We want to add a vintage-style children's tricycle to the range, for children of about seven to ten. It needs pedals, a saddle, and a place at the back where a friend can stand or the rider can put one foot to scoot. Rider and friend can each weigh up to 45 kg. We expect to sell about 20,000 a year through ordinary toy and bike shops at a middle price, so cost matters, but it has to feel like a proper vehicle.

It'll be used on pavements and left out in the rain. At one turn of the pedals a second it should keep up with an adult walking at 5 km/h. A child should be able to slow it and back it up with the feet, with no extra control to learn. Allow for 220 N on a pedal, anywhere across its width, and 130 N down on one end of the handlebar. It should turn round on a 2 m wide path with its wheels on the paving. It mustn't tip over on a driveway crossing that slopes 1 in 8 sideways, even with the saddle right up. Parents won't pump tyres or mend punctures, and puddles shouldn't spray the rider.

Paving joints are hard on the backside, so the seat should give at least 4 mm under a 25 kg child without hitting bottom under a 45 kg one. Saddle and handlebar should each go up by at least 30 mm as the child grows. The whole thing has to pass a 600 mm garden gate, be no longer than 1.1 m, and weigh less than 12 kg so that a parent can carry it. You choose how it's made and who makes it.

---

**What the brief turns into**

- A 45 kg child weighs 441 N. I size the saddle and the step for 500 N each, a pedal for 250 N and a grip for 150 N.
- 5 km/h is 1.39 m/s, so one pedal turn must cover at least 1.39 m.
- A slope of 1 in 8 is 7.1 degrees. Three wheels make a triangle, so the rider's place along it matters as much as the track.

**Design decisions**

1. **Cranks straight on the front wheel.** A chain to the back needs sprockets, a guard and either one driven wheel or a differential. Direct cranks need none of these, and the child slows by holding the pedals back and reverses by pedalling backward. At 1:1 the wheel must be at least 1.39/π = 442 mm across. I choose 508 mm, which gives 1.60 m a turn, or 5.7 km/h.

2. **Track, wheelbase and saddle place together.** The rear wheels are 305 mm, the track is 450 mm and the wheelbase 550 mm. The saddle post is 220 mm ahead of the rear axle. A rider over the post has 225 × (1 − 220/550) = 135 mm of support to each side. With the centre of mass at about 830 mm, saddle up, it tips at 9.2 degrees. A post at 300 mm would leave 102 mm and 7.0 degrees, which fails.

3. **One backbone and an arched yoke.** Two long tubes from the head to the axle ends would crowd the passenger's feet. Instead a 32 × 2 mm tube runs from the head to a 28 × 1.5 mm yoke, whose legs straddle the step. With the rider over the post, the front wheel carries 441 × 220/550 = 176 N. That bends the backbone by 176 × 319 mm = 56 Nm, or 42 MPa on the plain tube's 1,330 mm³. The holes for the seat tube and its nut leave about 420 mm³ there, or 134 MPa before the welds help. Both tubes are S355.

4. **A fixed rear axle that also carries the step.** The 12 mm S355 rod is welded to the yoke, and each wheel turns freely on it, so corners need no differential. The wheel's centre is 38 mm outside the yoke. If one wheel took the whole rear load of about 920 N, the rod would see 920 × 38/170 = 206 MPa. The step is a 2 mm pressing whose skirt drops over the axle 5 mm inside the yoke's legs. Its rear edge is 54 mm behind the axle. With its centre of mass about 280 mm ahead of the axle, the 10.8 kg tricycle holds a 45 kg child as far back as 10.8 × 280/45 = 67 mm. An edge at 74 mm would let one who stands there alone tip it back.

5. **A one-piece crank in split bushes.** A built-up crank would accept whole bushes, but adds joints that work loose. I bend one 14 mm S355 rod with a 90 mm throw. A 45 kg child who puts all their weight on a pedal's outer edge would take a 12 mm rod to about 380 MPa, past yield. The 14 mm rod sees 380 × (12/14)³ = 239 MPa. The bearing housings have a 22 mm bore that passes round the bends, and two bronze half bushes then close the gap to the rod. One M5 bolt holds each housing in its fork blade, so two bolts release the wheel.

6. **Wheels that need no truing or air.** Headed 2.8 mm spokes are welded to rim and hub caps. The 14 rear spokes in each wheel are radial. The 32 front ones aim 11 mm past the axle, because they carry the drive torque: 220 × 90 = 19.8 Nm, about 56 N a spoke. The tyres are solid rubber, drawn into the rim by a wire in their core.

7. **A sprung saddle to make up for hard tyres.** The pan rocks at its nose on two spring-steel rails, with a spring pair 140 mm behind. Each coil has 3 mm wire, a mean diameter of 26 mm and 3.5 active turns, so 79,000 × 3⁴/(8 × 26³ × 3.5) = 13 N/mm. Hive-shaped springs below add about 3 N/mm in all, which makes about 29 N/mm, and their closed turns stop the rebound. A link with folded ends holds the two rails together below the nose. Without it, about 250 N sideways on the nose may pull a rail out of its block. With it, the 28 mm of rail above the link bends by 250 × 28³/(3 × 206,000 × 45) = 0.2 mm, or an estimated 0.4 mm with the rail's lean, and each rail sits 7 mm deep in the block.

8. **Height set by a screw on a flat.** Stem and post are 14 mm rods with a flat 0.5 mm deep, which leaves the section nearly whole. Each slides 40 mm and is locked by an M8 dog-point screw. A drilled spot appears at the greatest height, where 48 mm of stem and 47 mm of post are still held.

9. **Plain steering bearings.** Steering is slow, so two flanged, oil-filled bronze bushes do instead of ball races. A collar on top locks the stem and keeps the fork from dropping out. The fender runs from 40 degrees ahead of the crown to 90 degrees behind it.

**How 20,000 a year are made**

- Backbone, yoke, handlebar: bent welded tube, with wide bends and straight ends for the clamps.
- Crank, stem, rails, stay: bent rod, wire or strip. The crank's tight bends are made hot.
- Step, saddle pan, fender, fork blades, rail link: blanked and pressed, with one thickness and open walls.
- Hub caps and head cups: drawn, then pierced.
- Crown, clamp, seat, link and pedal plates: stamped flat.
- Bearing housings: forged with 5 degrees of draft, then drilled and reamed. Collar: cold-headed and tapped.
- Rims: rolled strip. Spokes: cut and headed wire.
- Grips and spring seats: moulded. Bushes: sintered bronze.
- Tyres and pedal blocks: extruded rubber, cured and cut. Springs: coiled wire.
- Axle, seat post and short tubes: cut from stock.
- Bought: screws, nuts, studs, washers, split pins, push-on axle caps.
- Weldments are enamelled before bushes and rubber go on, with bearings and threads masked.

**Order of assembly**

1. Weld yoke, backbone, head tube and seat tube, then the axle, step and head cups. Ream the cups in line, paint, and press in the head bushes.
2. Thread hub caps, spacers and housings on the crank. Weld the front wheel and the pedals' inner stop collars on it, paint, fit the tyre, and close the half bushes in their housings.
3. Weld the fork, fit the fender and bolt in the wheel.
4. Pass the fork up through the head, then fit collar, handlebar and screw.
5. Fit the pedals and push on their caps. Fit the rear wheels with washers and split pins.
6. Build the saddle on its post, slide it in and lock it. Oil the bearings.

**Check against the brief**

- Walking pace: met, 5.7 km/h.
- Slowing and reversing by foot: met. There is no other brake.
- 45 kg on the saddle: met at rest by calculation. On the pan's rear edge the post sees about 245 MPa of 355. Bumps and fatigue at the post, seat tube and axle welds must be worked out before release.
- 45 kg on the step: to be tested. I estimate first yield beside the axle weld at about 600 N on the pads, but a load on the rear edge alone strains one corner of that weld harder, and by how much is still to be calculated. A child who stands still on that edge doesn't tip the tricycle. Whether one who jumps on or leans back does is to be tested too.
- Pedal, 220 N: met. At the pedal's outer edge the rod sees 119 MPa of 355.
- Handlebar, 130 N on one end: met, under 150 MPa of 355 in bar and stem. Whether the locked stem slips in a hard twist is to be tested.
- Turning: met. There is no stop, and at 45 degrees the front wheel's circle is about 1.7 m across.
- 1 in 8 side slope: met. 9.2 degrees straight ahead, and an estimated 8.6 with the steering turned.
- Seat give: met on the saddle's widest part, where the springs give (245 × 126/140 − 40)/29 = 6 mm. Missed from about 20 mm further forward, where a 25 kg child gets less than 4 mm. A 45 kg child sitting still on the rear edge uses about 19 mm of an estimated 22, but a hard bump can close the coils. Softer coils are thus no cure. A sprung nose would be, but adds parts: does the buyer want it, or is 4 mm on the widest part enough?
- Height adjustment: met, 40 mm each.
- Gate, length, mass: met, 540 mm, 957 mm and 10.8 kg. The wheel discs asked for below, 0.45 m² of 1 mm plastic, add about 0.4 kg. That makes 11.2 kg, to be weighed.
- No pumping or punctures: met. Spray and rain: to be tested. The bearings have no seals and need oil, and the blackened screws need a zinc coat against rust.
- Fit for ages seven to ten: to be tried. The far pedal is about 660 mm from the saddle's widest part, so the smallest will sit forward. Whether a friend has room behind the rider on the step's two 102 × 75 mm pads, and the rider can scoot from one, is to be tried too.
- Price: not costed, and no maker is chosen yet. Both need quotes.

**Weak spots still open**

- The stem yields at about 500 N fore and aft at full height, and a fork blade at an estimated 330 N sideways. I have yet to work out what a fall or a kerb puts on them. If it's more, the stem must be thicker and the blades' flanges deeper.

**The spokes and saddle coils can still hurt a child**

Keeping fingers out of the wheels is missed. The model that follows doesn't have the discs below, and that holds up its release.

- The spokes are open, and the fork bolts pass them at about 6 mm. The tyre clears the fender stay by about 13 mm. Smooth discs of 1 mm plastic must close the spokes toward the fork and the yoke, so that no finger is caught. The front ones must be in halves, which are fixed to the spokes after the fork bolts go in and come off before them. How the discs hold on the spokes, so that a child can't pull them off but a tool can, has still to be worked out.

The saddle's coils can pinch too: gaps of about 22/3.5 = 6 mm close under the rider. They need a sleeve, which isn't in the model yet.

design.py (build123d, millimetres) builds the pieces and their assembly, and ends with product, the parts list, where each made piece names the folder of its shop programs. Its other words: bodies: what moves as one, the first standing still; joins: how the copies of a body hold; joints: a tree, each at 0 in the pose drawn; after: joints that move first; holds_by: the pair that keeps a setting, or hand, or load; rolls: how it runs on the floor; springs: their two ends; order: each copy with the way it comes from, and how far; show: about six seconds of the product at work; along: threaded on before the wire is fixed; seat: steadied by a rider; carries: the load of its use; yearly: how many are made in a year; spec: the ratings, loads, sizes and flows of such a product. Part 1 of 2:

FILE: design.py
"""Child's steel tricycle with a pedalled front wheel, a rear step and a sprung saddle. It faces +y."""
from functools import cache
from math import atan2, cos, degrees, hypot, pi, radians, sin, sqrt, tan

from build123d import *


# Fits and holes
PLAY, SLIP = 0.4, 0.2  # end play at a thrust face; clearance round a piece that is welded in
M5, M5_HOLE, M6, M6_HOLE, M8, M8_PITCH = 5, 5.5, 6, 6.6, 8, 1.25  # ISO metric threads and their clearance holes
ROD_D, ROD_BORE = 12, 12.4  # rear axle, and the hub barrels that run on it
WASHER, SHIM = (13, 24, 2.5), (12.1, 18, 1)  # bore, outside, thickness: ISO 7089 and DIN 988
TUBE_WALL = 1.5
RISE, FLAT_DEPTH, FLAT_END_D = 40, 0.5, 10  # stem and post rise along a flat, on which the set screw bears
MARK_D, MARK_DEPTH, DRILL_POINT = 3, 0.2, 118  # a drilled spot comes into sight at the greatest height
SET_SCREW_L, DOG_D, DOG_L, DOG_HOLE = 12, 5.5, 4, 5.6  # DIN 561 dog point, and its close hole in the steerer
SCREW_L, SCREW_CHAMFER = 16, 0.6

# Wheels
REAR_R, FRONT_R, TRACK = 152.5, 254, 450
WHEELBASE = 550
TYRE_W, TYRE_H, TYRE_CORNER, TYRE_BUTT, BUTT_POSE = 22, 17, 7, 0.05, -55  # the butt joint's gap and place are in degrees
TYRE_WIRE_D, TYRE_SQUEEZE = 1.6, 0.5  # a wire in the tyre's core draws it into the rim
TYRE_WIRE_LAP, TYRE_WIRE_PITCH = 120, 1.7  # its tails are drawn past each other and brazed side by side
TYRE_WALL = 7  # an even wall leaves a slot for the wire in place of a round hole
RIM_T, RIM_WRAP, RIM_HOLE = 1.2, 75, 3.2
SPOKE_D, REAR_SPOKES, SPREAD = 2.8, 14, {REAR_R: 33, FRONT_R: 30}
SPOKE_HEAD_D, SPOKE_HEAD_H = 5, 1.2  # under the tyre
FRONT_SPOKES, FRONT_POSE, LAP_AT = 32, -17, 13
LACE = {REAR_R: 0, FRONT_R: 11}  # how far the spokes aim past the axle: the front ones carry the drive
CAP_T, CAP_FLAT_R, REAR_CAP_D, FRONT_CAP_D = 1.2, 9.5, 32, 40
BARREL_D, BARREL_L, AXLE_L, PIN_HOLE = 15, 70, 537, 2.5

# Frame; heights on the steering axis count from the front hub
YOKE_D, YOKE_X, YOKE_H, YOKE_TAIL, YOKE_BEND = 28, 173, 132, 21, 108
BACKBONE_D, HEAD_D, HEAD_TOP = 32, 48, 434
RAKE, YOKE_LEAN, BACKBONE_BEND, BACKBONE_AT, BACKBONE_SLOPE, BACKBONE_WALL = 14, 22, 168, 366, 8, 2
CUP_T, CUP_H, CUP_CORNER = 1.5, 14, 4.5
NECK_BORE, NECK_EDGE = 23.8, 3  # each cup has a drawn neck for its bush; the two are reamed in line after welding
BUSH_D, BUSH_L, BUSH_FLANGE_D, BUSH_FLANGE_T, BUSH_TIGHT = 24, 14, 33, 1.5, 0.05
WELD_NUT_D, WELD_NUT_L = 14, 8
SEAT_TUBE_D, SEAT_TUBE_L, SEAT_TUBE_TOP = 18, 50, 19  # welded through both walls of the backbone

# Step; a plan lists the corners of the right half as x, y, radius
STEP_PLAN = [(169, -54, 12), (169, -33, 10), (155, -10, 12), (151, 37, 18)]  # further back, a child alone on the edge tips it
STEP_T, STEP_TOP, STEP_SKIRT, STEP_EDGE = 2, 11.5, 20.5, 5.5
PAD_X, PAD_Y, PAD_L, PAD_W, PAD_CORNER, PAD_H, PAD_TAPER = 89, -8, 102, 75, 12, 3, 64
TREADS, TREAD_PITCH, TREAD_L, TREAD_R, TREAD_H = 6, 10, 68, 4.5, 1.2
RIBS, RIB_PITCH, RIB_Y, RIB_L, RIB_R, RIB_H = 3, 12.5, -8, 62, 8, 2

# Fork and fender
STEER_POSE = -4
STEERER_D, STEERER_WALL, STEERER_BORE = 20, 2.8, 20.3
BLADE_X, BLADE_TIP, BLADE_KNEE, BLADE_DEEP = 50, 20, 45, 15
BLADE_SHALLOW = 6.5  # the flanges run on to the tip, where they hold the housing's tang and the side load
BLADE_T, BLADE_W, BLADE_EDGE, BLADE_TOP = 3, 26, 6.5, 295
CROWN_T, CROWN_D, CROWN_LOW = 6, 40, 272  # twin-plate crown
FENDER_T, FENDER_CROWN, FENDER_DEEP, FENDER_REAR = 1, 30, 19, 90
FENDER_FRONT = 40  # degrees ahead of the crown
STAY_T, STAY_W, STAY_END, STAY_KNEE, STAY_LIFT, STAY_BEND = 2, 10, 8, 30, 11, 20
HOUSING_D, HOUSING_H, HOUSING_EDGE, HOUSING_ROOT, DRAFT = 33, 12, 1.5, 3, 5
TANG_T, TANG_L, BOLT_AT = 4, 50, 35
SHELL_D, SHELL_BORE, SHELL_FLANGE_D, SHELL_FLANGE_T = 22, 14.3, 27, 2.4  # bronze bush, split to go on the bent crank
SPACER_D, SPACER_BORE, SPACER_L = 18, 15.6, 8

# Handlebar
COLLAR_D, COLLAR_H, COLLAR_EDGE, COLLAR_SCREW = 33, 34, 7, 12
STEM_D, STEM_KNEE, STEM_TOP, STEM_BEND = 14, 535, 602, 70
COLLAR_DEPTH, STEM_FOOT, STEM_REACH, BAR_WALL = 27, 375, 48, 2.5
COLLAR_NECK = 15.5  # clear of the stem, so that the screw's whole force pinches the steerer
BAR_D, BAR_KNEE, BAR_ARM, BAR_SWEEP, BAR_BEND, BAR_DROOP = 17, 157, 150, 64, 100, 8
GRIP_D, GRIP_L, GRIP_END, GRIP_VENT, GRIP_HEEL = 21, 78, 3, 4, 5
GRIP_RINGS, GRIP_PITCH, GRIP_RING_R, GRIP_RING_H = 5, 12, 5, 0.6
GRIP_BORE = 16  # stretched 6% on the bar

# Crank and pedals
CRANK_D, CRANK_BORE = 14, 14.4  # the rod, and the pedal tubes that run on it
THROW = 90
CRANK_KNEE, CRANK_END, CRANK_BEND, CRANK_POSE = 76, 187, 15, -15
PEDAL_X, PEDAL_TUBE_D, PEDAL_TUBE_L, PEDAL_POSES = 139, 17, 86, (68, -22)
PEDAL_COLLAR_D, PEDAL_COLLAR_L = 19, 4
PLATE_T, PLATE_D, PLATE_END_D = 1.5, 27, 16
BLOCK_L, BLOCK_W, BLOCK_Y, BLOCK_EDGE = 78, 21, 22, 3
BLOCK_FREE_L = 79  # squeezed between the plates
TIE_L = 90
PUSH_CAP_D, PUSH_CAP_L, PUSH_BORE = 17, 6, 13.85  # the spring teeth that bite the rod are drawn as a tight bore

# Saddle; its origin lies in the plane of its rim, under the deepest point of the dish
SADDLE_Y = 220
SADDLE_Z = 649
PAN_PLAN = [(0, -160, 125), (127, -66, 32), (26, 2, 90), (24, 95, 22)]
PAN_T, PAN_LOW, PAN_DISH, PAN_TAPER, PAN_EDGE, PAN_LIP = 2, 19, 650, 15, 9, 2.5
NOSE_Y, NOSE_Z, DIMPLE_D = 60, 19.5, 12
STRAP_T, STRAP_W, STRAP_Z = 3, 36, 11
NOSE_W, NOSE_H, PIVOT_Z = 15, 17, 7
SPRING_X, SPRING_Y, STUD_L = 59, -80, 100
SPRING_D, SPRING_COILS, SPRING_PRELOAD = 29, 3.5, 1.5
SEAT_FLANGE, SEAT_UP, SEAT_DOWN, SEAT_BORE, SEAT_CONE = 1.5, 3, 6.5, 18.8, 19  # spring seat
COIL_WASHER, STUD_WASHER, HIVE_WASHER = (6.6, 22, 2), (6.4, 12, 1.6), (6.4, 17, 3)  # ISO 7094, ISO 7089 and DIN 7349
HIVE_WIRE, HIVE_PITCH, HIVE_R, HIVE_TURNS, HIVE_DIVE = 2.5, 2.52, 15.5, 7, 100  # close-wound
HIVE_STEP, HIVE_STEPS, HIVE_EYE = 0.75, 9, (7.2, 5.4)  # the cone's radius falls by a step at each half turn; the eye's two radii
RAIL_D, SPRING_WIRE = 5.5, 3
RAIL_Z, RAIL_AIM, RAIL_SPREAD = -37, 42, 9
RAIL_X, RAIL_INNER_X, RAIL_END, RAIL_RISE, RAIL_BEND = 18.5, 6, 22, 26, 11
LINK_T, LINK_W, LINK_BEND = 2, 12, 2  # holds the rails together, so that neither can leave the nose block
CLAMP_W, CLAMP_L, CLAMP_T, SEAT_PLATE_T = 46, 54, 4, 6
CLAMP_Y, CLAMP_PITCH = -7, 34  # plate and clamp reach back over the rails' knees, so that the wires can't twist between them
POST_D, POST_LOCK = 14, 32
POST_L, POST_LEAN, POST_BORE = 100, 20, 14.4

# Sizes and frames that follow
FOOT = (Align.CENTER, Align.CENTER, Align.MIN)
CUT, KEEP, SIDES = Mode.SUBTRACT, Mode.INTERSECT, (1, -1)
ACROSS, FLIP = Rot(0, 90, 0), Rot(0, 180, 0)
AXLE = Pos(0, 0, REAR_R)
YOKE = AXLE * Rot(-YOKE_LEAN, 0, 0)
HEAD = Pos(0, WHEELBASE, FRONT_R) * Rot(RAKE, 0, 0)
FORK = HEAD * Rot(0, 0, STEER_POSE)
CRANK = FORK * Rot(CRANK_POSE - RAKE, 0, 0)
BAR = FORK * Pos(0, STEM_REACH, STEM_TOP) * Rot(BAR_DROOP - RAKE, 0, 0)
SADDLE = Pos(0, SADDLE_Y, SADDLE_Z)
POST_Z = RAIL_Z - RAIL_D / 2 - SEAT_PLATE_T
POST = SADDLE * Pos(0, 0, POST_Z) * Rot(POST_LEAN, 0, 0)
# Halfway up the rails' rise to the nose, with y along them and z pointing back
LINK = SADDLE * Pos(0, (RAIL_RISE + NOSE_Y) / 2, (RAIL_Z + PIVOT_Z) / 2) * Rot(degrees(atan2(PIVOT_Z - RAIL_Z, NOSE_Y - RAIL_RISE)), 0, 0)
HEAD_LOW = BLADE_TOP + BUSH_FLANGE_T
HEAD_L = HEAD_TOP - HEAD_LOW - 2 * CUP_CORNER
COLLAR_AT = HEAD_TOP + BUSH_FLANGE_T + 2 * PLAY
STEERER_L = COLLAR_AT + COLLAR_DEPTH - CROWN_LOW
STEM_BORE = STEERER_D - 2 * STEERER_WALL
# On the rod's surface, with z pointing out and a flat's x up the rod
STEM_FLAT, STEM_MARK = Pos(0, -STEM_D / 2, COLLAR_AT + COLLAR_SCREW) * Rot(90, 0, 90), Pos(STEM_D / 2, 0, COLLAR_AT + COLLAR_H - RISE) * ACROSS
POST_FLAT, POST_MARK = Pos(-POST_D / 2, 0, -POST_LOCK) * Rot(0, -90, 0), Pos(POST_D / 2, 0, SEAT_TUBE_TOP - POST_LOCK - RISE) * ACROSS
FENDER_ARC, FENDER_MID = FENDER_REAR + FENDER_FRONT, (FENDER_REAR - FENDER_FRONT) / 2
HOUSING_X = BLADE_X - BLADE_T - TANG_T
STAY_X = HOUSING_X - STAY_T / 2
PIN_X = TRACK / 2 + BARREL_L / 2 + PLAY + SHIM[2] + PIN_HOLE / 2
PIVOT_DROP = NOSE_Z - PAN_T - PIVOT_Z
CLAMP_HOLES = [(s * (RAIL_X + RAIL_INNER_X) / 2, CLAMP_Y + row * CLAMP_PITCH / 2) for row in SIDES for s in SIDES]  # between the two wires of each rail
CONE_PITCH = sqrt(HIVE_PITCH ** 2 - (2 * HIVE_STEP) ** 2)  # the cone's turns nest in each other
HIVE_Z = RAIL_Z + (RAIL_D + HIVE_WIRE) / 2
SEAT_Z = HIVE_Z + HIVE_WIRE / 2
SPRING_L = STRAP_Z - SEAT_Z - SEAT_FLANGE


def polar(length, angle):
    return Vector(length * cos(radians(angle)), length * sin(radians(angle)))


def z_of(place):
    return place.z_axis.direction


def plan(half):
    """A face that is symmetric about x = 0, from the rounded corners of its right half."""
    corners = half + [(-x, y, r) for x, y, r in reversed(half) if x]
    with BuildSketch() as face:
        Polygon(*[c[:2] for c in corners], align=None)
        for x, y, r in corners:
            fillet(face.vertices().sort_by_distance((x, y, 0))[0], r)
    return face.sketch


def route(corners, radius):
    """The centre line of a rod or tube through its corners."""
    with BuildLine() as path:
        FilletPolyline(corners, radius=radius)
    return path.wire()


def bent(path, d, wall=0):
    """Rod or tube along a path."""
    with BuildPart() as part:
        with BuildSketch(Plane(path @ 0, z_dir=path % 0)):
            Circle(d / 2)
            if wall:
                Circle(d / 2 - wall, mode=CUT)
        sweep(path=path)
    return part.part


def ring(bore, d, length):
    """Tube or washer that stands on z = 0."""
    with BuildPart() as part:
        Cylinder(d / 2, length, align=FOOT)
        Hole(bore / 2)
    return part.part


def flat_cut():
    """The flat for a set screw; it runs down the rod from the screw's place at the least height."""
    with BuildPart() as cut:
        with BuildSketch(), Locations((-RISE / 2, 0)):
            SlotCenterToCenter(RISE, FLAT_END_D)
        extrude(amount=FLAT_DEPTH, both=True)
    return cut.part


def mark_cut():
    with BuildPart() as cut:
        Cylinder(MARK_D / 2, 2 * MARK_DEPTH)
        with Locations((0, 0, -MARK_DEPTH)):
            Cone(MARK_D / 2, 0, MARK_D / 2 / tan(radians(DRILL_POINT / 2)), rotation=(180, 0, 0), align=FOOT)
    return cut.part


# Wheels: each piece lies about z. A *_form(t) is a pressing's outer face, or its inner face at its thickness t.
def make_tyre(radius):
    with BuildPart() as tyre:
        with BuildSketch(Plane.XZ), Locations((radius - TYRE_H / 2, 0)):
            RectangleRounded(TYRE_H, TYRE_W, TYRE_CORNER)
            Rectangle(TYRE_H - 2 * TYRE_WALL, TYRE_W - 2 * TYRE_WALL, mode=CUT)
        revolve(revolution_arc=360 - TYRE_BUTT)
    return tyre.part


def tyre_wire_r(radius):
    return radius - TYRE_H + TYRE_WALL + TYRE_WIRE_D / 2


def tyre_wire_path(radius):
    """One turn and the lap, which lies under the tyre's butt."""
    lap = TYRE_WIRE_LAP / (2 * pi * tyre_wire_r(radius))
    height = (1 + lap) * TYRE_WIRE_PITCH
    return Pos(0, 0, -height / 2) * Rot(0, 0, -180 * lap) * Helix(TYRE_WIRE_PITCH, height, tyre_wire_r(radius))


def make_tyre_wire(radius):
    return bent(tyre_wire_path(radius), TYRE_WIRE_D)


def rim_r(radius):
    """Of the middle of the rim's floor."""
    return radius - TYRE_H + TYRE_SQUEEZE - RIM_T / 2


def make_rim(radius, spokes):
    floor, flat, corner = rim_r(radius), TYRE_W / 2 - TYRE_CORNER, TYRE_CORNER - TYRE_SQUEEZE + RIM_T / 2
    with BuildPart() as rim:
        with BuildSketch(Plane.XZ):
            with BuildLine():
                Line((floor, -flat), (floor, flat))
                for side in SIDES:
                    CenterArc((floor + corner, side * flat), corner, 180, -side * RIM_WRAP)
            trace(line_width=RIM_T)
        revolve()
        with PolarLocations(floor, spokes), Locations(ACROSS):
            Cylinder(RIM_HOLE / 2, 4 * RIM_T, mode=CUT)
    return rim.part


def spoke_run(radius):
    """From a spoke's hole in the rim to where its line passes the axle."""
    return sqrt(rim_r(radius) ** 2 - LACE[radius] ** 2)


def spoke_length(radius):
    """From the rim to the hub cap's flat."""
    return int(hypot(spoke_run(radius), SPREAD[radius]) * (1 - CAP_FLAT_R / spoke_run(radius)))


def cap_slope(radius):
    """A hub cap's cone follows the spokes where they lap it."""
    return atan2(SPREAD[radius] * hypot(LAP_AT, LACE[radius]), spoke_run(radius) * LAP_AT)


def spoke_places(radius, count):
    """Each z runs from a hole in the rim to a hub cap, on alternate sides. Laced spokes cross, one inside the cap and one outside."""
    run, places = spoke_run(radius), []
    over = (CAP_T + SPOKE_D) / cos(cap_slope(radius)) / (1 - LAP_AT / run)
    for i in range(count):
        aim = (-1) ** (i // 2) * degrees(atan2(LACE[radius], run))
        tilt = (-1) ** i * degrees(atan2(SPREAD[radius] + over * (aim < 0), run))
        places.append(Rot(0, 0, 360 * i / count) * Pos(rim_r(radius), 0, 0) * Rot(0, 0, aim) * Rot(0, tilt - 90, 0))
    return places


def spoke_top(radius):
    """The end of the head, whose edge bears on the rim's floor."""
    lean = max(radians(z_of(p).get_angle(-p.position)) for p in spoke_places(radius, 4))
    return -RIM_T / 2 / cos(lean) - SPOKE_HEAD_D / 2 * tan(lean) - SPOKE_HEAD_H


def make_spoke(radius):
    with BuildPart() as spoke:
        with Locations((0, 0, spoke_top(radius))):
            Cylinder(SPOKE_HEAD_D / 2, SPOKE_HEAD_H, align=FOOT)
            Cylinder(SPOKE_D / 2, spoke_length(radius) - spoke_top(radius), align=FOOT)
    return spoke.part


def cap_z(radius):
    """From the wheel's middle plane to the outer face of a hub cap."""
    slope, lap = cap_slope(radius), SPREAD[radius] * (1 - LAP_AT / spoke_run(radius))
    return lap + (hypot(LAP_AT, LACE[radius]) - CAP_FLAT_R) * tan(slope) + (SPOKE_D / 2 + CAP_T) / cos(slope)


def hub_cap_form(radius, t):
    slope = cap_slope(radius)
    with BuildPart() as form:
        with Locations((0, 0, -t - FRONT_CAP_D * tan(slope))):
            flat = CAP_FLAT_R - t * tan(slope / 2)
            Cone(flat + FRONT_CAP_D, flat, FRONT_CAP_D * tan(slope), align=FOOT)
    return form.part


def make_hub_cap(radius, d, shaft):
    with BuildPart() as cap:
        add(hub_cap_form(radius, 0) - hub_cap_form(radius, CAP_T))
        Cylinder(d / 2, d, mode=KEEP)
        Hole((shaft + SLIP) / 2)
    return cap.part


def make_hub_barrel():
    return ring(ROD_BORE, BARREL_D, BARREL_L)


# Frame
def yoke_path():
    corners = [(-YOKE_X, 0, -YOKE_TAIL), (-YOKE_X, 0, YOKE_H), (YOKE_X, 0, YOKE_H), (YOKE_X, 0, -YOKE_TAIL)]
    return route(corners, YOKE_BEND)


def make_yoke():
    with BuildPart() as yoke:
        add(bent(yoke_path(), YOKE_D, TUBE_WALL))
        Cylinder((ROD_D + SLIP) / 2, AXLE_L, rotation=(0, 90, 0), mode=CUT)
    return yoke.part


def backbone_path():
    """It rises in the plane of the yoke, and bends over through the seat tube to the head."""
    foot, nose = YOKE * Pos(0, 0, YOKE_H + YOKE_D / 4), HEAD * Pos(0, -HEAD_D / 4, BACKBONE_AT)
    knee = foot.z_axis.intersect(Plane(nose * Rot(BACKBONE_SLOPE - RAKE, 0, 0)))
    return route([foot.position, knee, nose.position], BACKBONE_BEND)


def make_backbone():
    with BuildPart() as backbone:
        add(bent(backbone_path(), BACKBONE_D, BACKBONE_WALL))
        with Locations(YOKE * Pos(0, 0, YOKE_H) * ACROSS):
            Cylinder(YOKE_D / 2, 2 * BACKBONE_D, mode=CUT)
        with Locations(HEAD * Pos(0, 0, BACKBONE_AT)):
            Cylinder(HEAD_D / 2, 2 * BACKBONE_D, mode=CUT)
        with Locations(POST * Pos(0, 0, -POST_LOCK)):
            Cylinder((SEAT_TUBE_D + SLIP) / 2, 2 * BACKBONE_D, mode=CUT)
            Cylinder(WELD_NUT_D / 2, BACKBONE_D, rotation=(0, -90, 0), align=FOOT, mode=CUT)
    return backbone.part


def make_seat_tube():
    """The set screw passes through its wall at z = 0."""
    with BuildPart() as tube:
        with Locations((0, 0, SEAT_TUBE_TOP - SEAT_TUBE_L)):
            add(ring(POST_BORE, SEAT_TUBE_D, SEAT_TUBE_L))
        Cylinder(M6_HOLE / 2, SEAT_TUBE_D, rotation=(0, -90, 0), align=FOOT, mode=CUT)
    return tube.part


def make_head_tube():
    return ring(HEAD_D - 2 * TUBE_WALL, HEAD_D, HEAD_L)


def make_rear_axle():
    with BuildPart() as axle:
        Cylinder(ROD_D / 2, AXLE_L, rotation=(0, 90, 0))
        chamfer(axle.edges().filter_by(GeomType.CIRCLE), 0.5)
        with Locations((-PIN_X, 0), (PIN_X, 0)):
            Hole(PIN_HOLE / 2)
    return axle.part


def bead(radius, length):
    """A round rib along x with ball ends."""
    with BuildPart() as rib:
        with BuildSketch():
            SlotCenterToCenter(length, 2 * radius)
            split(bisect_by=Plane.XZ)
        revolve(axis=Axis.X)
    return rib.part


@cache
def step_form(t):
    outline, tread, rib = plan(STEP_PLAN), bead(TREAD_R - t, TREAD_L), bead(RIB_R - t, RIB_L)
    with BuildPart() as form:
        with BuildSketch(Plane.XY.offset(-t)):
            add(outline)
            offset(amount=-t)
        extrude(amount=-STEP_SKIRT - STEP_EDGE + t)
        fillet(form.edges().group_by(Axis.Z)[-1], STEP_EDGE - t)
        for x in (-PAD_X, PAD_X):
            with BuildSketch(Plane.XY.offset(-t)), Locations((x, PAD_Y)):
                RectangleRounded(PAD_L - t / 2, PAD_W - t / 2, PAD_CORNER)
            extrude(amount=PAD_H, taper=PAD_TAPER)
            with Locations((x, PAD_Y, PAD_H + TREAD_H - TREAD_R)), GridLocations(0, TREAD_PITCH, 1, TREADS):
                add(tread)
        with Locations((0, RIB_Y, RIB_H - RIB_R)), GridLocations(RIB_PITCH, 0, RIBS, 1):
            add(rib, rotation=(0, 0, 90))
    return form.part

def make_step():
    """Two notches in its skirt drop over the axle."""
    shell = step_form(0) - step_form(STEP_T)
    with BuildPart() as step:
        add(shell)
        split(bisect_by=Plane.XY.offset(-STEP_SKIRT))
        with BuildSketch(Plane.YZ):
            SlotCenterPoint((0, -STEP_SKIRT), (0, -STEP_TOP), ROD_D + SLIP)
        extrude(amount=AXLE_L / 2, both=True, mode=CUT)
    return step.part


# Steering
def head_cup_form(t):
    with BuildPart() as form:
        with Locations((0, 0, -2 * CUP_H)):
            Cylinder((HEAD_D + SLIP) / 2 + CUP_T - t, 2 * CUP_H - t, align=FOOT)
        fillet(form.edges().sort_by(Axis.Z)[-1], CUP_CORNER - t)
        Hole(NECK_BORE / 2 + t)
        fillet(form.edges().group_by(Axis.Z)[-1].sort_by(SortBy.RADIUS)[0], NECK_EDGE - t)
    return form.part


def make_head_cup():
    with BuildPart() as cup:
        add(head_cup_form(0) - head_cup_form(CUP_T))
        split(bisect_by=Plane.XY.offset(-CUP_H))
        Hole(BUSH_D / 2)
    return cup.part


def make_head_bush():
    with BuildPart() as bush:
        Cylinder(BUSH_FLANGE_D / 2, BUSH_FLANGE_T, align=FOOT)
        Cylinder((BUSH_D + BUSH_TIGHT) / 2, BUSH_L, rotation=(180, 0, 0), align=FOOT)
        Hole(STEERER_BORE / 2)
    return bush.part


def make_steerer():
    with BuildPart() as steerer:
        add(ring(STEM_BORE, STEERER_D, STEERER_L))
        with Locations((0, 0, STEERER_L - COLLAR_DEPTH + COLLAR_SCREW)):
            Cylinder(DOG_HOLE / 2, STEERER_D, rotation=(90, 0, 0), align=FOOT, mode=CUT)
    return steerer.part

def make_crown_plate():
    with BuildPart() as plate:
        with BuildSketch() as face:
            RectangleRounded(2 * (BLADE_X - BLADE_T), BLADE_W - 2 * BLADE_T, BLADE_EDGE - BLADE_T)
            Circle(CROWN_D / 2)
            fillet(face.vertices().filter_by_position(Axis.X, -CROWN_D / 2, CROWN_D / 2).filter_by(lambda v: abs(v.Y) > 1), CROWN_D / 2)
            Circle(STEERER_BORE / 2, mode=CUT)
        extrude(amount=CROWN_T)
    return plate.part


def blade_form(t):
    with BuildPart() as form:
        with Locations((0, BLADE_TOP / 2, -2 * BLADE_DEEP)):
            Box(BLADE_W - 2 * t, BLADE_TOP + 2 * BLADE_W, 2 * BLADE_DEEP - t, align=FOOT)
        fillet(form.edges().filter_by(Axis.Y).group_by(Axis.Z)[-1], BLADE_EDGE - t)
    return form.part


def make_fork_blade():
    """A rounded channel along y, whose flanges taper toward the tip."""
    with BuildPart() as blade:
        add(blade_form(0) - blade_form(BLADE_T))
        with BuildSketch(Plane.YZ):
            Polygon((BLADE_TIP, 1), (BLADE_TIP, -BLADE_SHALLOW), (BLADE_KNEE, -BLADE_SHALLOW),
                    (CROWN_LOW, -BLADE_DEEP), (BLADE_TOP, -BLADE_DEEP), (BLADE_TOP, 1), align=None)
        extrude(amount=BLADE_W, both=True, mode=KEEP)
        with Locations((0, BOLT_AT)):
            Hole(M5_HOLE / 2)
    return blade.part


def fender_form(t):
    with BuildPart() as form:
        with BuildSketch(Plane.XZ):
            with Locations((0, CROWN_LOW - FENDER_CROWN)):
                Circle(FENDER_CROWN - t)
            Rectangle(2 * (FENDER_CROWN - t), CROWN_LOW - FENDER_CROWN, align=(Align.CENTER, Align.MIN))
        revolve(axis=Axis.X)
    return form.part


def make_fender():
    """About x, with its middle on z."""
    with BuildPart() as fender:
        with BuildSketch(Plane.XZ.rotated((-FENDER_ARC / 2, 0, 0))):
            with Locations((0, CROWN_LOW - FENDER_CROWN)):
                Circle(FENDER_CROWN)
                Circle(FENDER_CROWN - FENDER_T, mode=CUT)
            with Locations((0, CROWN_LOW)):
                Rectangle(2 * FENDER_CROWN, 2 * FENDER_DEEP, mode=KEEP)
        revolve(axis=Axis.X, revolution_arc=FENDER_ARC)
        Cylinder(M6_HOLE / 2, 2 * CROWN_LOW, rotation=(-FENDER_MID, 0, 0), align=FOOT, mode=CUT)
    return fender.part


def stay_path():
    """From one bolt round the inside of the fender to the other."""
    loop = FENDER_CROWN - FENDER_T - STAY_T / 2
    aside, along, _ = polar(BOLT_AT, STAY_LIFT)
    centre = Vector(0, loop + along - sqrt((CROWN_LOW - FENDER_CROWN + loop) ** 2 - (aside + STAY_W / 2) ** 2))
    splay = degrees(atan2(STAY_X - loop, -centre.Y - STAY_KNEE))
    touch = centre + polar(loop, -splay)
    knee = touch + polar((STAY_X - touch.X) / sin(radians(splay)), 90 - splay)
    with BuildLine() as path:
        FilletPolyline((STAY_X, STAY_END), knee, touch, radius=STAY_BEND)
        CenterArc(centre, loop, -splay, 2 * splay - 180)
        FilletPolyline((-touch.X, touch.Y), (-STAY_X, knee.Y), (-STAY_X, STAY_END), radius=STAY_BEND)
    return path.wire()


def make_fender_stay():
    """A strip that lies flat in the fender, and leaves a finger room beside the tyre."""
    with BuildPart() as stay:
        with BuildSketch(Plane.XZ.offset(-STAY_END)), Locations((STAY_X, 0)):
            Rectangle(STAY_T, STAY_W)
        sweep(path=stay_path())
        Cylinder(M5_HOLE / 2, 4 * STAY_X, rotation=(0, 90, 0), mode=CUT)
    return stay.part


def make_collar():
    with BuildPart() as collar:
        Cylinder(COLLAR_D / 2, COLLAR_H, align=FOOT)
        fillet(collar.edges().sort_by(Axis.Z)[-1], COLLAR_EDGE)
        Cylinder(STEERER_BORE / 2, COLLAR_DEPTH, align=FOOT, mode=CUT)
        Hole(COLLAR_NECK / 2)
        with Locations((0, 0, COLLAR_SCREW)):
            Cylinder(M8 / 2, COLLAR_D, rotation=(90, 0, 0), align=FOOT, mode=CUT)
    return collar.part


def stem_path():
    knee, top = Vector(0, 0, STEM_KNEE), Vector(0, STEM_REACH, STEM_TOP)
    return route([(0, 0, STEM_FOOT), knee, top - (top - knee).normalized() * BAR_D / 3], STEM_BEND)


def make_stem():
    with BuildPart() as stem:
        add(bent(stem_path(), STEM_D))
        with Locations((0, STEM_REACH, STEM_TOP)):
            Cylinder(BAR_D / 2, 2 * STEM_D, rotation=(0, 90, 0), mode=CUT)
        add([STEM_FLAT * flat_cut(), STEM_MARK * mark_cut()], mode=CUT)
    return stem.part


def bar_path():
    x, y, _ = Vector(BAR_KNEE, 0) + polar(BAR_ARM, -BAR_SWEEP)
    return route([(x, y), (BAR_KNEE, 0), (-BAR_KNEE, 0), (-x, y)], BAR_BEND)


def make_handlebar():
    return bent(bar_path(), BAR_D, BAR_WALL)


def make_grip():
    """Along z from its closed end, with finger rings and a heel underneath."""
    with BuildPart() as grip:
        with Locations((0, 0, -GRIP_END)):
            Cylinder(GRIP_D / 2, GRIP_L, align=FOOT)
        fillet(grip.edges().filter_by(GeomType.CIRCLE), 1)
        with Locations([(0, 0, (i + 1.5) * GRIP_PITCH) for i in range(GRIP_RINGS)]):
            Torus(GRIP_D / 2 + GRIP_RING_H - GRIP_RING_R, GRIP_RING_R)
        with Locations((0, GRIP_HEEL / 2 - GRIP_D / 2, GRIP_END)):
            Sphere(GRIP_HEEL)
        Cylinder(GRIP_BORE / 2, GRIP_L, align=FOOT, mode=CUT)
        Hole(GRIP_VENT / 2)
    return grip.part


# Drive
def crank_path():
    half = [(CRANK_END, THROW), (CRANK_KNEE, THROW), (CRANK_KNEE, 0)]
    return route(half + [(-x, -y) for x, y in reversed(half)], CRANK_BEND)


def make_crank():
    with BuildPart() as crank:
        add(bent(crank_path(), CRANK_D))
        chamfer([face.edge() for face in crank.faces().filter_by(GeomType.PLANE)], 0.5)
    return crank.part


def housing_forging():
    """An eye on z = 0, with a tang along y that beds in the blade's channel."""
    with BuildPart() as forging:
        with BuildSketch(), Locations((0, TANG_L / 2)):
            RectangleRounded(BLADE_W - 2 * BLADE_T, TANG_L, BLADE_EDGE)
        extrude(amount=TANG_T, taper=DRAFT)
        add(Pos(0, 0, TANG_T + BLADE_T) * blade_form(BLADE_T), mode=KEEP)
        Cone(HOUSING_D / 2, HOUSING_D / 2 - HOUSING_H * tan(radians(DRAFT)), HOUSING_H, align=FOOT)
        fillet(forging.edges().sort_by(Axis.Z)[-1], HOUSING_EDGE)
        fillet(forging.edges().filter_by(GeomType.CIRCLE).sort_by_distance((0, HOUSING_D / 2, TANG_T))[0], HOUSING_ROOT)
    return forging.part


def make_bearing_housing():
    with BuildPart() as housing:
        add(housing_forging())
        Hole(SHELL_D / 2)
        with Locations((0, BOLT_AT)):
            Hole(M5_HOLE / 2)
    return housing.part


def make_half_bush():
    """Two are pressed into the housing as one bush; the flange takes the wheel's side thrust."""
    with BuildPart() as bush:
        Cylinder((SHELL_D + BUSH_TIGHT) / 2, HOUSING_H, rotation=(180, 0, 0), align=FOOT)
        Cylinder(SHELL_FLANGE_D / 2, SHELL_FLANGE_T, align=FOOT)
        Hole(SHELL_BORE / 2)
        split(bisect_by=Plane.XZ)
    return bush.part


def make_spacer():
    return ring(SPACER_BORE, SPACER_D, SPACER_L)


def make_pedal_collar():
    return ring(CRANK_D + SLIP, PEDAL_COLLAR_D, PEDAL_COLLAR_L)


def make_pedal_tube():
    return ring(CRANK_BORE, PEDAL_TUBE_D, PEDAL_TUBE_L)


def make_pedal_plate():
    slope = degrees(atan2((PLATE_D - PLATE_END_D) / 2, sqrt(BLOCK_Y ** 2 - (PLATE_D - PLATE_END_D) ** 2 / 4)))
    with BuildPart() as plate:
        with BuildSketch():
            with BuildLine():
                waist = CenterArc((0, 0), PLATE_D / 2, 0, slope)
                end = CenterArc((0, BLOCK_Y), PLATE_END_D / 2, slope, 90 - slope)
                Line(waist @ 1, end @ 0)
                mirror(about=Plane.YZ)
                mirror(about=Plane.XZ)
            make_face()
            Circle((PEDAL_TUBE_D + SLIP) / 2, mode=CUT)
            with GridLocations(0, 2 * BLOCK_Y, 1, 2):
                Circle(M5_HOLE / 2, mode=CUT)
        extrude(amount=PLATE_T)
    return plate.part


def make_pedal_block():
    with BuildPart() as block:
        with BuildSketch():
            RectangleRounded(BLOCK_W, BLOCK_W, BLOCK_EDGE)
            Circle(M5_HOLE / 2, mode=CUT)
        extrude(amount=BLOCK_FREE_L / 2, both=True)
    return block.part


# Saddle
@cache
def pan_form(t):
    outline = plan(PAN_PLAN)
    with BuildPart() as form:
        with BuildSketch():
            add(outline)
            offset(amount=-t / cos(radians(PAN_TAPER)))
        extrude(amount=3 * PAN_LOW, taper=PAN_TAPER)
        with Locations((0, 0, PAN_LOW + PAN_DISH)):
            Sphere(PAN_DISH + t, rotation=(90, -90, 0), mode=CUT)
        fillet(form.faces().filter_by(GeomType.SPHERE)[0].edges(), PAN_EDGE - t)
        with Locations((0, 0, -PAN_LOW)):
            Box(PAN_DISH / 2, PAN_DISH / 2, PAN_LOW + PAN_T - t, align=FOOT)
        fillet(form.faces().filter_by(Plane.XY).sort_by(Axis.Z)[1].inner_wires()[0].edges(), 2 * PAN_T + t)
        with Locations((0, NOSE_Y, NOSE_Z - t)):
            Cone(DIMPLE_D / 2 + t / 3, DIMPLE_D / 2 + t / 3 + 8, 6, align=FOOT, mode=CUT)
    return form.part


def make_saddle_pan():
    with BuildPart() as pan:
        add(pan_form(0) - pan_form(PAN_T))
        with BuildSketch():
            add(plan(PAN_PLAN))
            offset(amount=PAN_LIP)
        extrude(amount=3 * PAN_LOW, both=True, mode=KEEP)
        with Locations((0, NOSE_Y)):
            Hole(M5_HOLE / 2)
    return pan.part


def make_saddle_strap():
    """Its ends follow the inside of the skirt."""
    outline = plan(PAN_PLAN)
    with BuildPart() as strap:
        with BuildSketch():
            add(outline)
            offset(amount=-PAN_T / cos(radians(PAN_TAPER)) - (STRAP_Z + STRAP_T) * tan(radians(PAN_TAPER)))
            with Locations((0, SPRING_Y)):
                Rectangle(6 * SPRING_X, STRAP_W, mode=KEEP)
                with GridLocations(2 * SPRING_X, 0, 2, 1):
                    Circle(M6_HOLE / 2, mode=CUT)
        extrude(amount=STRAP_T)
    return strap.part


def make_nose_block():
    """It hangs from z = 0, and rocks on the rails' pegs."""
    with BuildPart() as block:
        Box(NOSE_W, NOSE_W, NOSE_H, rotation=(180, 0, 0), align=FOOT)
        Hole(M5 / 2, PIVOT_DROP)
        with Locations((0, 0, -PIVOT_DROP)):
            Cylinder((RAIL_D + PLAY) / 2, 2 * NOSE_W, rotation=(0, 90, 0), mode=CUT)
    return block.part


def rail_path(side):
    """From the clamp round one spring, back through the clamp and up to a peg in the nose."""
    centre = Vector(SPRING_X, SPRING_Y, RAIL_Z)
    inner, outer = RAIL_AIM - 90 - RAIL_SPREAD, RAIL_AIM - 90 + RAIL_SPREAD
    a, b = centre + polar(HIVE_R, inner - 90), centre + polar(HIVE_R, outer + 90)
    knee = lambda p, angle, x: p - polar((p.X - x) / cos(radians(angle)), angle)
    with BuildLine() as path:
        FilletPolyline((RAIL_INNER_X, RAIL_END, RAIL_Z), knee(a, inner, RAIL_INNER_X), a, radius=RAIL_BEND)
        ThreePointArc(a, centre + polar(HIVE_R, RAIL_AIM - 90), b)
        FilletPolyline(b, knee(b, outer, RAIL_X), (RAIL_X, RAIL_RISE, RAIL_Z), (RAIL_X, NOSE_Y, PIVOT_Z), (0.5, NOSE_Y, PIVOT_Z), radius=RAIL_BEND)
    return path.wire() if side > 0 else path.wire().mirror(Plane.YZ)


def make_rail(side):
    return bent(rail_path(side), RAIL_D)


def hive_coils():
    """Angle, radius and pitch: a flat turn on the rail's loop, a dive between its legs, the body, the cone and a flat eye."""
    return [(360 - HIVE_DIVE, HIVE_R, 0), (HIVE_DIVE, HIVE_R, (RAIL_D + HIVE_WIRE) * 360 / HIVE_DIVE),
            *[(180, HIVE_R, HIVE_PITCH)] * 2 * HIVE_TURNS, (180, HIVE_R - HIVE_STEP / 2, HIVE_PITCH),
            *[(180, HIVE_R - (i + 0.5) * HIVE_STEP, CONE_PITCH) for i in range(1, HIVE_STEPS)], *[(180, r, 0) for r in HIVE_EYE]]


HIVE_L = sum(angle * pitch / 360 for angle, _, pitch in hive_coils())


def make_hive_spring():
    """It winds down from z = 0. The rider stretches it, and its closed turns stop the rebound."""
    tip = Pos(HIVE_R, 0, 0) * Rot(180, 0, 0)
    with BuildPart() as spring:
        for angle, radius, pitch in hive_coils():
            drop, axis = pitch * angle / 360, tip * Pos(-radius, 0, 0)
            with BuildSketch(Plane(tip * Rot(90, 0, 0))):
                Circle(HIVE_WIRE / 2)
            sweep(path=axis * (Edge.make_helix(pitch, drop, radius) if pitch else Edge.make_circle(radius, end_angle=angle)), is_frenet=True)
            tip = axis * Rot(0, 0, angle) * Pos(radius, 0, drop)
        # The turns that touch are drawn as one wall
        body = [(HIVE_R, -RAIL_D - HIVE_WIRE - (i + 0.5) * HIVE_PITCH) for i in (0, HIVE_TURNS - 1)]
        cone = [(HIVE_R - (HIVE_STEPS - i) * HIVE_STEP, i * CONE_PITCH / 2 - HIVE_L) for i in (HIVE_STEPS - 1, 1)]
        with BuildSketch(Plane.XZ):
            with BuildLine():
                Polyline(body + cone)
            trace(line_width=0.4 * HIVE_WIRE)
        revolve()
    return spring.part


def make_coil_spring():
    return ring(SPRING_D - 2 * SPRING_WIRE, SPRING_D, SPRING_L)


def seat_bore():
    """The room for the stud, which swings with the saddle."""
    with BuildPart() as bore:
        with BuildSketch(Plane.XY.offset(SEAT_FLANGE + SEAT_UP)):
            Circle(SEAT_BORE / 2)
        extrude(amount=-SEAT_FLANGE - SEAT_UP - SEAT_DOWN, taper=-1.5)
    return bore.part


def make_spring_seat():
    """Its flange lies on the hive. A spigot centres the coil, and a cone centres the hive in the rail's loop."""
    flange, spigot, cone = HIVE_R + HIVE_WIRE / 2, SPRING_D / 2 - SPRING_WIRE - PLAY, HIVE_R - HIVE_WIRE / 2 - PLAY
    with BuildPart() as seat:
        Cylinder(flange, SEAT_FLANGE, align=FOOT)
        Cylinder(spigot, SEAT_FLANGE + SEAT_UP, align=FOOT)
        Cone(cone, cone - SEAT_DOWN * tan(radians(SEAT_CONE)), SEAT_DOWN, rotation=(180, 0, 0), align=FOOT)
        fillet(seat.edges().filter_by(GeomType.CIRCLE).filter_by_position(Axis.Z, 0, SEAT_FLANGE).sort_by(SortBy.RADIUS)[:2], PLAY)
        add(seat_bore(), mode=CUT)
    return seat.part


def clamp_plan(hole=0):
    """The outline of the seat plate and of the clamp above it."""
    with BuildSketch() as face:
        with Locations((0, CLAMP_Y)):
            RectangleRounded(CLAMP_W, CLAMP_L, CLAMP_T)
        if hole:
            with Locations(CLAMP_HOLES):
                Circle(hole / 2, mode=CUT)
    return face.sketch


def make_rail_clamp():
    with BuildPart() as clamp:
        extrude(clamp_plan(M6_HOLE), amount=CLAMP_T)
    return clamp.part


def make_seat_plate():
    with BuildPart() as plate:
        extrude(clamp_plan(M6), amount=SEAT_PLATE_T)
    return plate.part


def make_rail_link():
    """A strap across the front of both rails, with its ends folded round them."""
    inside = RAIL_X + RAIL_D / 2 + SLIP
    with BuildPart() as link:
        with BuildSketch(Plane.XZ):
            with Locations((0, RAIL_D / 2)):
                RectangleRounded(2 * (inside + LINK_T), 2 * (RAIL_D + LINK_T), LINK_BEND + LINK_T)
                RectangleRounded(2 * inside, 2 * RAIL_D, LINK_BEND, mode=CUT)
                Rectangle(4 * inside, 2 * RAIL_D, align=(Align.CENTER, Align.MIN), mode=CUT)
        extrude(amount=LINK_W / 2, both=True)
        Hole(M6_HOLE / 2)
    return link.part


def make_link_plate():
    """It clamps the rails against the link."""
    with BuildPart() as plate:
        Box(2 * RAIL_X + RAIL_D, LINK_W, SEAT_PLATE_T, align=FOOT)
        Hole(M6 / 2)
    return plate.part


def make_seat_post():
    with BuildPart() as post:
        Cylinder(POST_D / 2, 2 * POST_L)
        split(bisect_by=Plane.XY.rotated((-POST_LEAN, 0, 0)), keep=Keep.BOTTOM)
        add([POST_FLAT * flat_cut(), POST_MARK * mark_cut()], mode=CUT)
    return post.part


# Bought parts
def make_nut(d, flats, height):
    with BuildPart() as nut:
        with BuildSketch():
            RegularPolygon(flats / 2, 6, major_radius=False)
            Circle(d / 2, mode=CUT)
        extrude(amount=height)
    return nut.part


def make_nylon_nut(d, flats, height, overall):
    with BuildPart() as nut:
        add(make_nut(d, flats, height))
        add(ring(d, flats - 1, overall))
    return nut.part


def make_hex_screw(d, length, flats, head_h):
    with BuildPart() as screw:
        with BuildSketch():
            RegularPolygon(flats / 2, 6, major_radius=False)
        extrude(amount=head_h)
        Cylinder(d / 2, length, rotation=(180, 0, 0), align=FOOT)
        chamfer(screw.edges().sort_by(Axis.Z)[0], SCREW_CHAMFER)
    return screw.part


def make_round_screw(d, length, head_d, head_h, edge):
    with BuildPart() as screw:
        Cylinder(head_d / 2, head_h, align=FOOT)
        fillet(screw.edges().sort_by(Axis.Z)[-1], edge)
        Cylinder(d / 2, length, rotation=(180, 0, 0), align=FOOT)
    return screw.part


def make_set_screw():
    with BuildPart() as screw:
        add(make_hex_screw(M8, SET_SCREW_L - DOG_L, 10, 6))
        Cylinder(DOG_D / 2, SET_SCREW_L, rotation=(180, 0, 0), align=FOOT)
    return screw.part


def make_stud():
    with BuildPart() as stud:
        Cylinder(M6 / 2, STUD_L, rotation=(180, 0, 0), align=FOOT)
    return stud.part


def make_push_cap():
    with BuildPart() as cap:
        Cylinder(PUSH_CAP_D / 2, PUSH_CAP_L, align=FOOT)
        fillet(cap.edges().sort_by(Axis.Z)[-1], 1.5)
        Cylinder(PUSH_BORE / 2, CRANK_END - PEDAL_X - PEDAL_TUBE_L / 2 - PLAY, align=FOOT, mode=CUT)
    return cap.part

def make_split_pin():
    """A doubled wire along y, with its legs spread."""
    x, end = PIN_HOLE / 4, ROD_D / 2
    with BuildLine() as path:
        JernArc((-x, -end), (0, -1), 2, -75)
        leg = Line((-x, -end), (-x, end - 0.5))
        for radius, angle in ((1.2, 55), (2, -290), (1.2, 55)):
            leg = JernArc(leg @ 1, leg % 1, radius, angle)
        leg = PolarLine(leg @ 1, ROD_D - 0.5, -90)
        leg = JernArc(leg @ 1, leg % 1, 2, 60)
        JernArc(leg @ 1, leg % 1, 10, 30)
    return bent(path.wire(), 1.1)


# Places; the right-hand copy comes first
OUT = [Rot(0, 90 * s, 0) for s in SIDES]  # z points outboard
REAR = [Pos(s * TRACK / 2, 0, REAR_R) * Rot(BUTT_POSE, 0, 0) * ACROSS for s in SIDES]
FRONT = FORK * ACROSS * Rot(0, 0, FRONT_POSE)
PEDALS = [CRANK * Pos(s * PEDAL_X, s * THROW, 0) * Rot(pose - CRANK_POSE, 0, 0) * out for s, pose, out in zip(SIDES, PEDAL_POSES, OUT)]
TIPS = [FORK * Rot(90, 0, 0) * out for out in OUT]  # y runs up the blade
GRIPS = [BAR * Pos(s * BAR_KNEE, 0, 0) * Rot(0, 0, s * (90 - BAR_SWEEP)) * Pos(0, -BAR_ARM, 0) * Rot(90, 0, 0) * FLIP for s in SIDES]
SPRINGS = [SADDLE * Pos(s * SPRING_X, SPRING_Y, 0) for s in SIDES]
CUPS = [HEAD * Pos(0, 0, HEAD_TOP), HEAD * Pos(0, 0, HEAD_LOW) * FLIP]
LOCK = POST * Pos(0, 0, -POST_LOCK) * OUT[1]
SET_SCREWS = [FORK * STEM_FLAT, POST * POST_FLAT]
WELD_NUTS = [FORK * Pos(0, 0, CROWN_LOW), *[p * Pos(0, 0, STRAP_Z + STRAP_T) for p in SPRINGS]]
REAR_SPOKE_AT = [wheel * p for wheel in REAR for p in spoke_places(REAR_R, REAR_SPOKES)]
FRONT_SPOKE_AT = [FRONT * p for p in spoke_places(FRONT_R, FRONT_SPOKES)]
HIVE_END = HIVE_Z - HIVE_L - HIVE_WIRE / 2


def up(z):
    return Pos(0, 0, z)

if __name__ == "__main__":
    rear_tyre, rear_wire, rear_rim, rear_spoke = make_tyre(REAR_R), make_tyre_wire(REAR_R), make_rim(REAR_R, REAR_SPOKES), make_spoke(REAR_R)
    rear_cap, front_cap = make_hub_cap(REAR_R, REAR_CAP_D, BARREL_D), make_hub_cap(FRONT_R, FRONT_CAP_D, CRANK_D)
    front_spoke, barrel, washer, shim, pin = make_spoke(FRONT_R), make_hub_barrel(), ring(*WASHER), ring(*SHIM), make_split_pin()
    head_cup, head_bush, crown, blade, grip = make_head_cup(), make_head_bush(), make_crown_plate(), make_fork_blade(), make_grip()
    housing, half_bush, spacer, set_screw = make_bearing_housing(), make_half_bush(), make_spacer(), make_set_screw()
    tube, plate, block, push_cap = make_pedal_tube(), make_pedal_plate(), make_pedal_block(), make_push_cap()
    hive, coil, stud, weld_nut = make_hive_spring(), make_coil_spring(), make_stud(), ring(M6, WELD_NUT_D, WELD_NUT_L)
    hex_screw, fork_bolt = make_hex_screw(M6, SCREW_L, 10, 4), make_hex_screw(M5, SCREW_L, 8, 3.5)
    pedal_rod, pedal_collar, spring_seat = make_round_screw(M5, TIE_L, 8.5, 5, 0.5), make_pedal_collar(), make_spring_seat()
    nut, thin_nut, stud_nut = make_nylon_nut(M5, 8, 4.7, 6.2), make_nut(M6, 10, 3), make_nylon_nut(M6, 10, 5.2, 7)
    coil_washer, stud_washer, hive_washer = ring(*COIL_WASHER), ring(*STUD_WASHER), ring(*HIVE_WASHER)
    assembly = Compound(children=[
        YOKE * make_yoke(),  # Yoke-1
        make_backbone(),  # Backbone-1
        HEAD * up(HEAD_LOW + CUP_CORNER) * make_head_tube(),  # Head tube-1
        POST * up(-POST_LOCK) * make_seat_tube(),  # Seat tube-1
        LOCK * up(SEAT_TUBE_D / 2) * ring(M8, WELD_NUT_D, WELD_NUT_L),  # Seat nut-1
        AXLE * make_rear_axle(),  # Rear axle-1
        AXLE * up(STEP_TOP) * make_step(),  # Step-1
        *[p * weld_nut for p in WELD_NUTS],  # Weld nut
        *[p * head_cup for p in CUPS],  # Head cup
        *[p * head_bush for p in CUPS],  # Head bush
        *[p * rear_tyre for p in REAR],  # Rear tyre
        *[p * rear_wire for p in REAR],  # Rear tyre wire
        *[p * rear_rim for p in REAR],  # Rear rim
        *[p * rear_spoke for p in REAR_SPOKE_AT],  # Rear spoke
        *[p * up(-BARREL_L / 2) * barrel for p in REAR],  # Hub barrel
        *[p * turn * up(cap_z(REAR_R)) * rear_cap for p in REAR for turn in (Pos(), FLIP)],  # Rear hub cap
        *[AXLE * out * up(YOKE_X + YOKE_D / 2) * washer for out in OUT],  # Axle washer
        *[AXLE * out * up(TRACK / 2 + BARREL_L / 2 + PLAY) * shim for out in OUT],  # Shim washer
        *[AXLE * Rot(0, 0, turn) * Pos(PIN_X, 0, 0) * Rot(0, 0, 70) * Rot(90, 0, 0) * pin for turn in (0, 180)],  # Split pin
        FORK * up(CROWN_LOW) * make_steerer(),  # Steerer-1
        *[FORK * up(z) * crown for z in (CROWN_LOW, BLADE_TOP - CROWN_T)],  # Crown plate
        *[p * up(BLADE_X) * blade for p in TIPS],  # Fork blade
        FORK * Rot(FENDER_MID, 0, 0) * make_fender(),  # Fender-1
        FORK * up(BOLT_AT) * Rot(-STAY_LIFT, 0, 0) * make_fender_stay(),  # Fender stay-1
        FORK * up(CROWN_LOW - FENDER_T - 0.5) * FLIP * make_round_screw(M6, 10, 10.5, 3.3, 2.3),  # Fender screw-1
        *[p * up(HOUSING_X) * housing for p in TIPS],  # Bearing housing
        *[p * up(HOUSING_X) * FLIP * Rot(0, 0, turn) * half_bush for p in TIPS for turn in (0, 180)],  # Half bush
        *[p * Pos(0, BOLT_AT, HOUSING_X - STAY_T) * FLIP * fork_bolt for p in TIPS],  # Fork bolt
        *[p * Pos(0, BOLT_AT, BLADE_X) * nut for p in TIPS],  # Nut
        FORK * up(COLLAR_AT) * make_collar(),  # Collar-1
        *[p * up(SET_SCREW_L - FLAT_DEPTH) * set_screw for p in SET_SCREWS],  # Set screw
        FORK * make_stem(),  # Stem-1
        BAR * make_handlebar(),  # Handlebar-1
        *[p * grip for p in GRIPS],  # Grip
        CRANK * make_crank(),  # Crank-1
        FRONT * make_tyre(FRONT_R),  # Front tyre-1
        FRONT * make_tyre_wire(FRONT_R),  # Front tyre wire-1
        FRONT * make_rim(FRONT_R, FRONT_SPOKES),  # Front rim-1
        *[p * front_spoke for p in FRONT_SPOKE_AT],  # Front spoke
        *[CRANK * out * up(cap_z(FRONT_R)) * front_cap for out in OUT],  # Front hub cap
        *[p * up(HOUSING_X - SHELL_FLANGE_T - SPACER_L) * spacer for p in TIPS],  # Spacer
        *[p * up(-PEDAL_TUBE_L / 2 - PLAY - PEDAL_COLLAR_L) * pedal_collar for p in PEDALS],  # Pedal collar
        *[p * up(-PEDAL_TUBE_L / 2) * tube for p in PEDALS],  # Pedal tube
        *[p * up(z) * plate for p in PEDALS for z in (-BLOCK_L / 2 - PLATE_T, BLOCK_L / 2)],  # Pedal plate
        *[p * Pos(0, s * BLOCK_Y, 0) * block for p in PEDALS for s in SIDES],  # Pedal block
        *[p * Pos(0, s * BLOCK_Y, -BLOCK_L / 2 - PLATE_T) * FLIP * pedal_rod for p in PEDALS for s in SIDES],  # Pedal rod
        *[p * Pos(0, s * BLOCK_Y, BLOCK_L / 2 + PLATE_T) * nut for p in PEDALS for s in SIDES],  # Nut
        *[p * up(PEDAL_TUBE_L / 2 + PLAY) * push_cap for p in PEDALS],  # Push cap
        POST * make_seat_post(),  # Seat post-1
        SADDLE * up(POST_Z) * make_seat_plate(),  # Seat plate-1
        SADDLE * make_rail(1),  # Right rail-1
        SADDLE * make_rail(-1),  # Left rail-1
        SADDLE * up(RAIL_Z + RAIL_D / 2) * make_rail_clamp(),  # Rail clamp-1
        LINK * make_rail_link(),  # Rail link-1
        LINK * up(RAIL_D / 2) * make_link_plate(),  # Link plate-1
        LINK * up(-RAIL_D / 2 - LINK_T) * FLIP * hex_screw,  # Link screw-1
        *[SADDLE * Pos(x, y, RAIL_Z + RAIL_D / 2 + CLAMP_T) * hex_screw for x, y in CLAMP_HOLES],  # Clamp screw
        SADDLE * make_saddle_pan(),  # Saddle pan-1
        SADDLE * up(STRAP_Z) * make_saddle_strap(),  # Saddle strap-1
        SADDLE * Pos(0, NOSE_Y, NOSE_Z - PAN_T) * make_nose_block(),  # Nose block-1
        SADDLE * Pos(0, NOSE_Y, NOSE_Z) * make_round_screw(M5, 8, 9.5, 2.75, 1.9),  # Nose screw-1
        *[p * up(HIVE_Z) * Rot(0, 0, 90 + s * RAIL_AIM - HIVE_DIVE / 2) * hive for p, s in zip(SPRINGS, SIDES)],  # Hive spring
        *[p * up(SEAT_Z) * spring_seat for p in SPRINGS],  # Spring seat
        *[p * up(STRAP_Z - SPRING_L) * coil for p in SPRINGS],  # Coil spring
        *[p * up(STRAP_Z + STRAP_T + M6) * stud for p in SPRINGS],  # Stud
        *[p * up(STRAP_Z) * FLIP * coil_washer for p in SPRINGS],  # Coil washer
        *[p * side * thin_nut for side in (up(STRAP_Z - COIL_WASHER[2]) * FLIP, up(HIVE_END + HIVE_WIRE + STUD_WASHER[2])) for p in SPRINGS],  # Lock nut
        *[p * up(HIVE_END + HIVE_WIRE) * stud_washer for p in SPRINGS],  # Stud washer
        *[p * up(HIVE_END) * FLIP * hive_washer for p in SPRINGS],  # Hive washer
        *[p * up(HIVE_END - HIVE_WASHER[2]) * FLIP * stud_nut for p in SPRINGS],  # Stud nut
    ])


def copies(name, *numbers):
    return [f"{name}-{n}" for n in numbers]


def made(name, material, finish, **more):
    return {name: {"folder": name.lower().replace(" ", "_"), "material": material, "finish": finish, **more}}


def bought(name, what, finish="blackened steel", **more):
    return {name: {"bought": what, "finish": finish, **more}}


def put(names, way=(0, 0, 1), travel=40):
    return {"put": names.split(", "), "from": list(way), "travel": travel}


def spokes(name, first, places, caps, rim):
    """The welds and the lacing steps of one wheel."""
    names = copies(name, *range(first, first + len(places)))
    return (names, [[n, other, "weld"] for i, n in enumerate(names) for other in (rim, caps[i % 2])],
            [put(n, -z_of(p), FRONT_R) for n, p in zip(names, places)])


def tyre_steps(wheel, n):
    # The wire is threaded in first, and the two are wound on together
    return [{"put": [f"{wheel} tyre-{n}"], "in_place": "wound"}, {"put": [f"{wheel} tyre wire-{n}"], "in_place": "threaded"}]
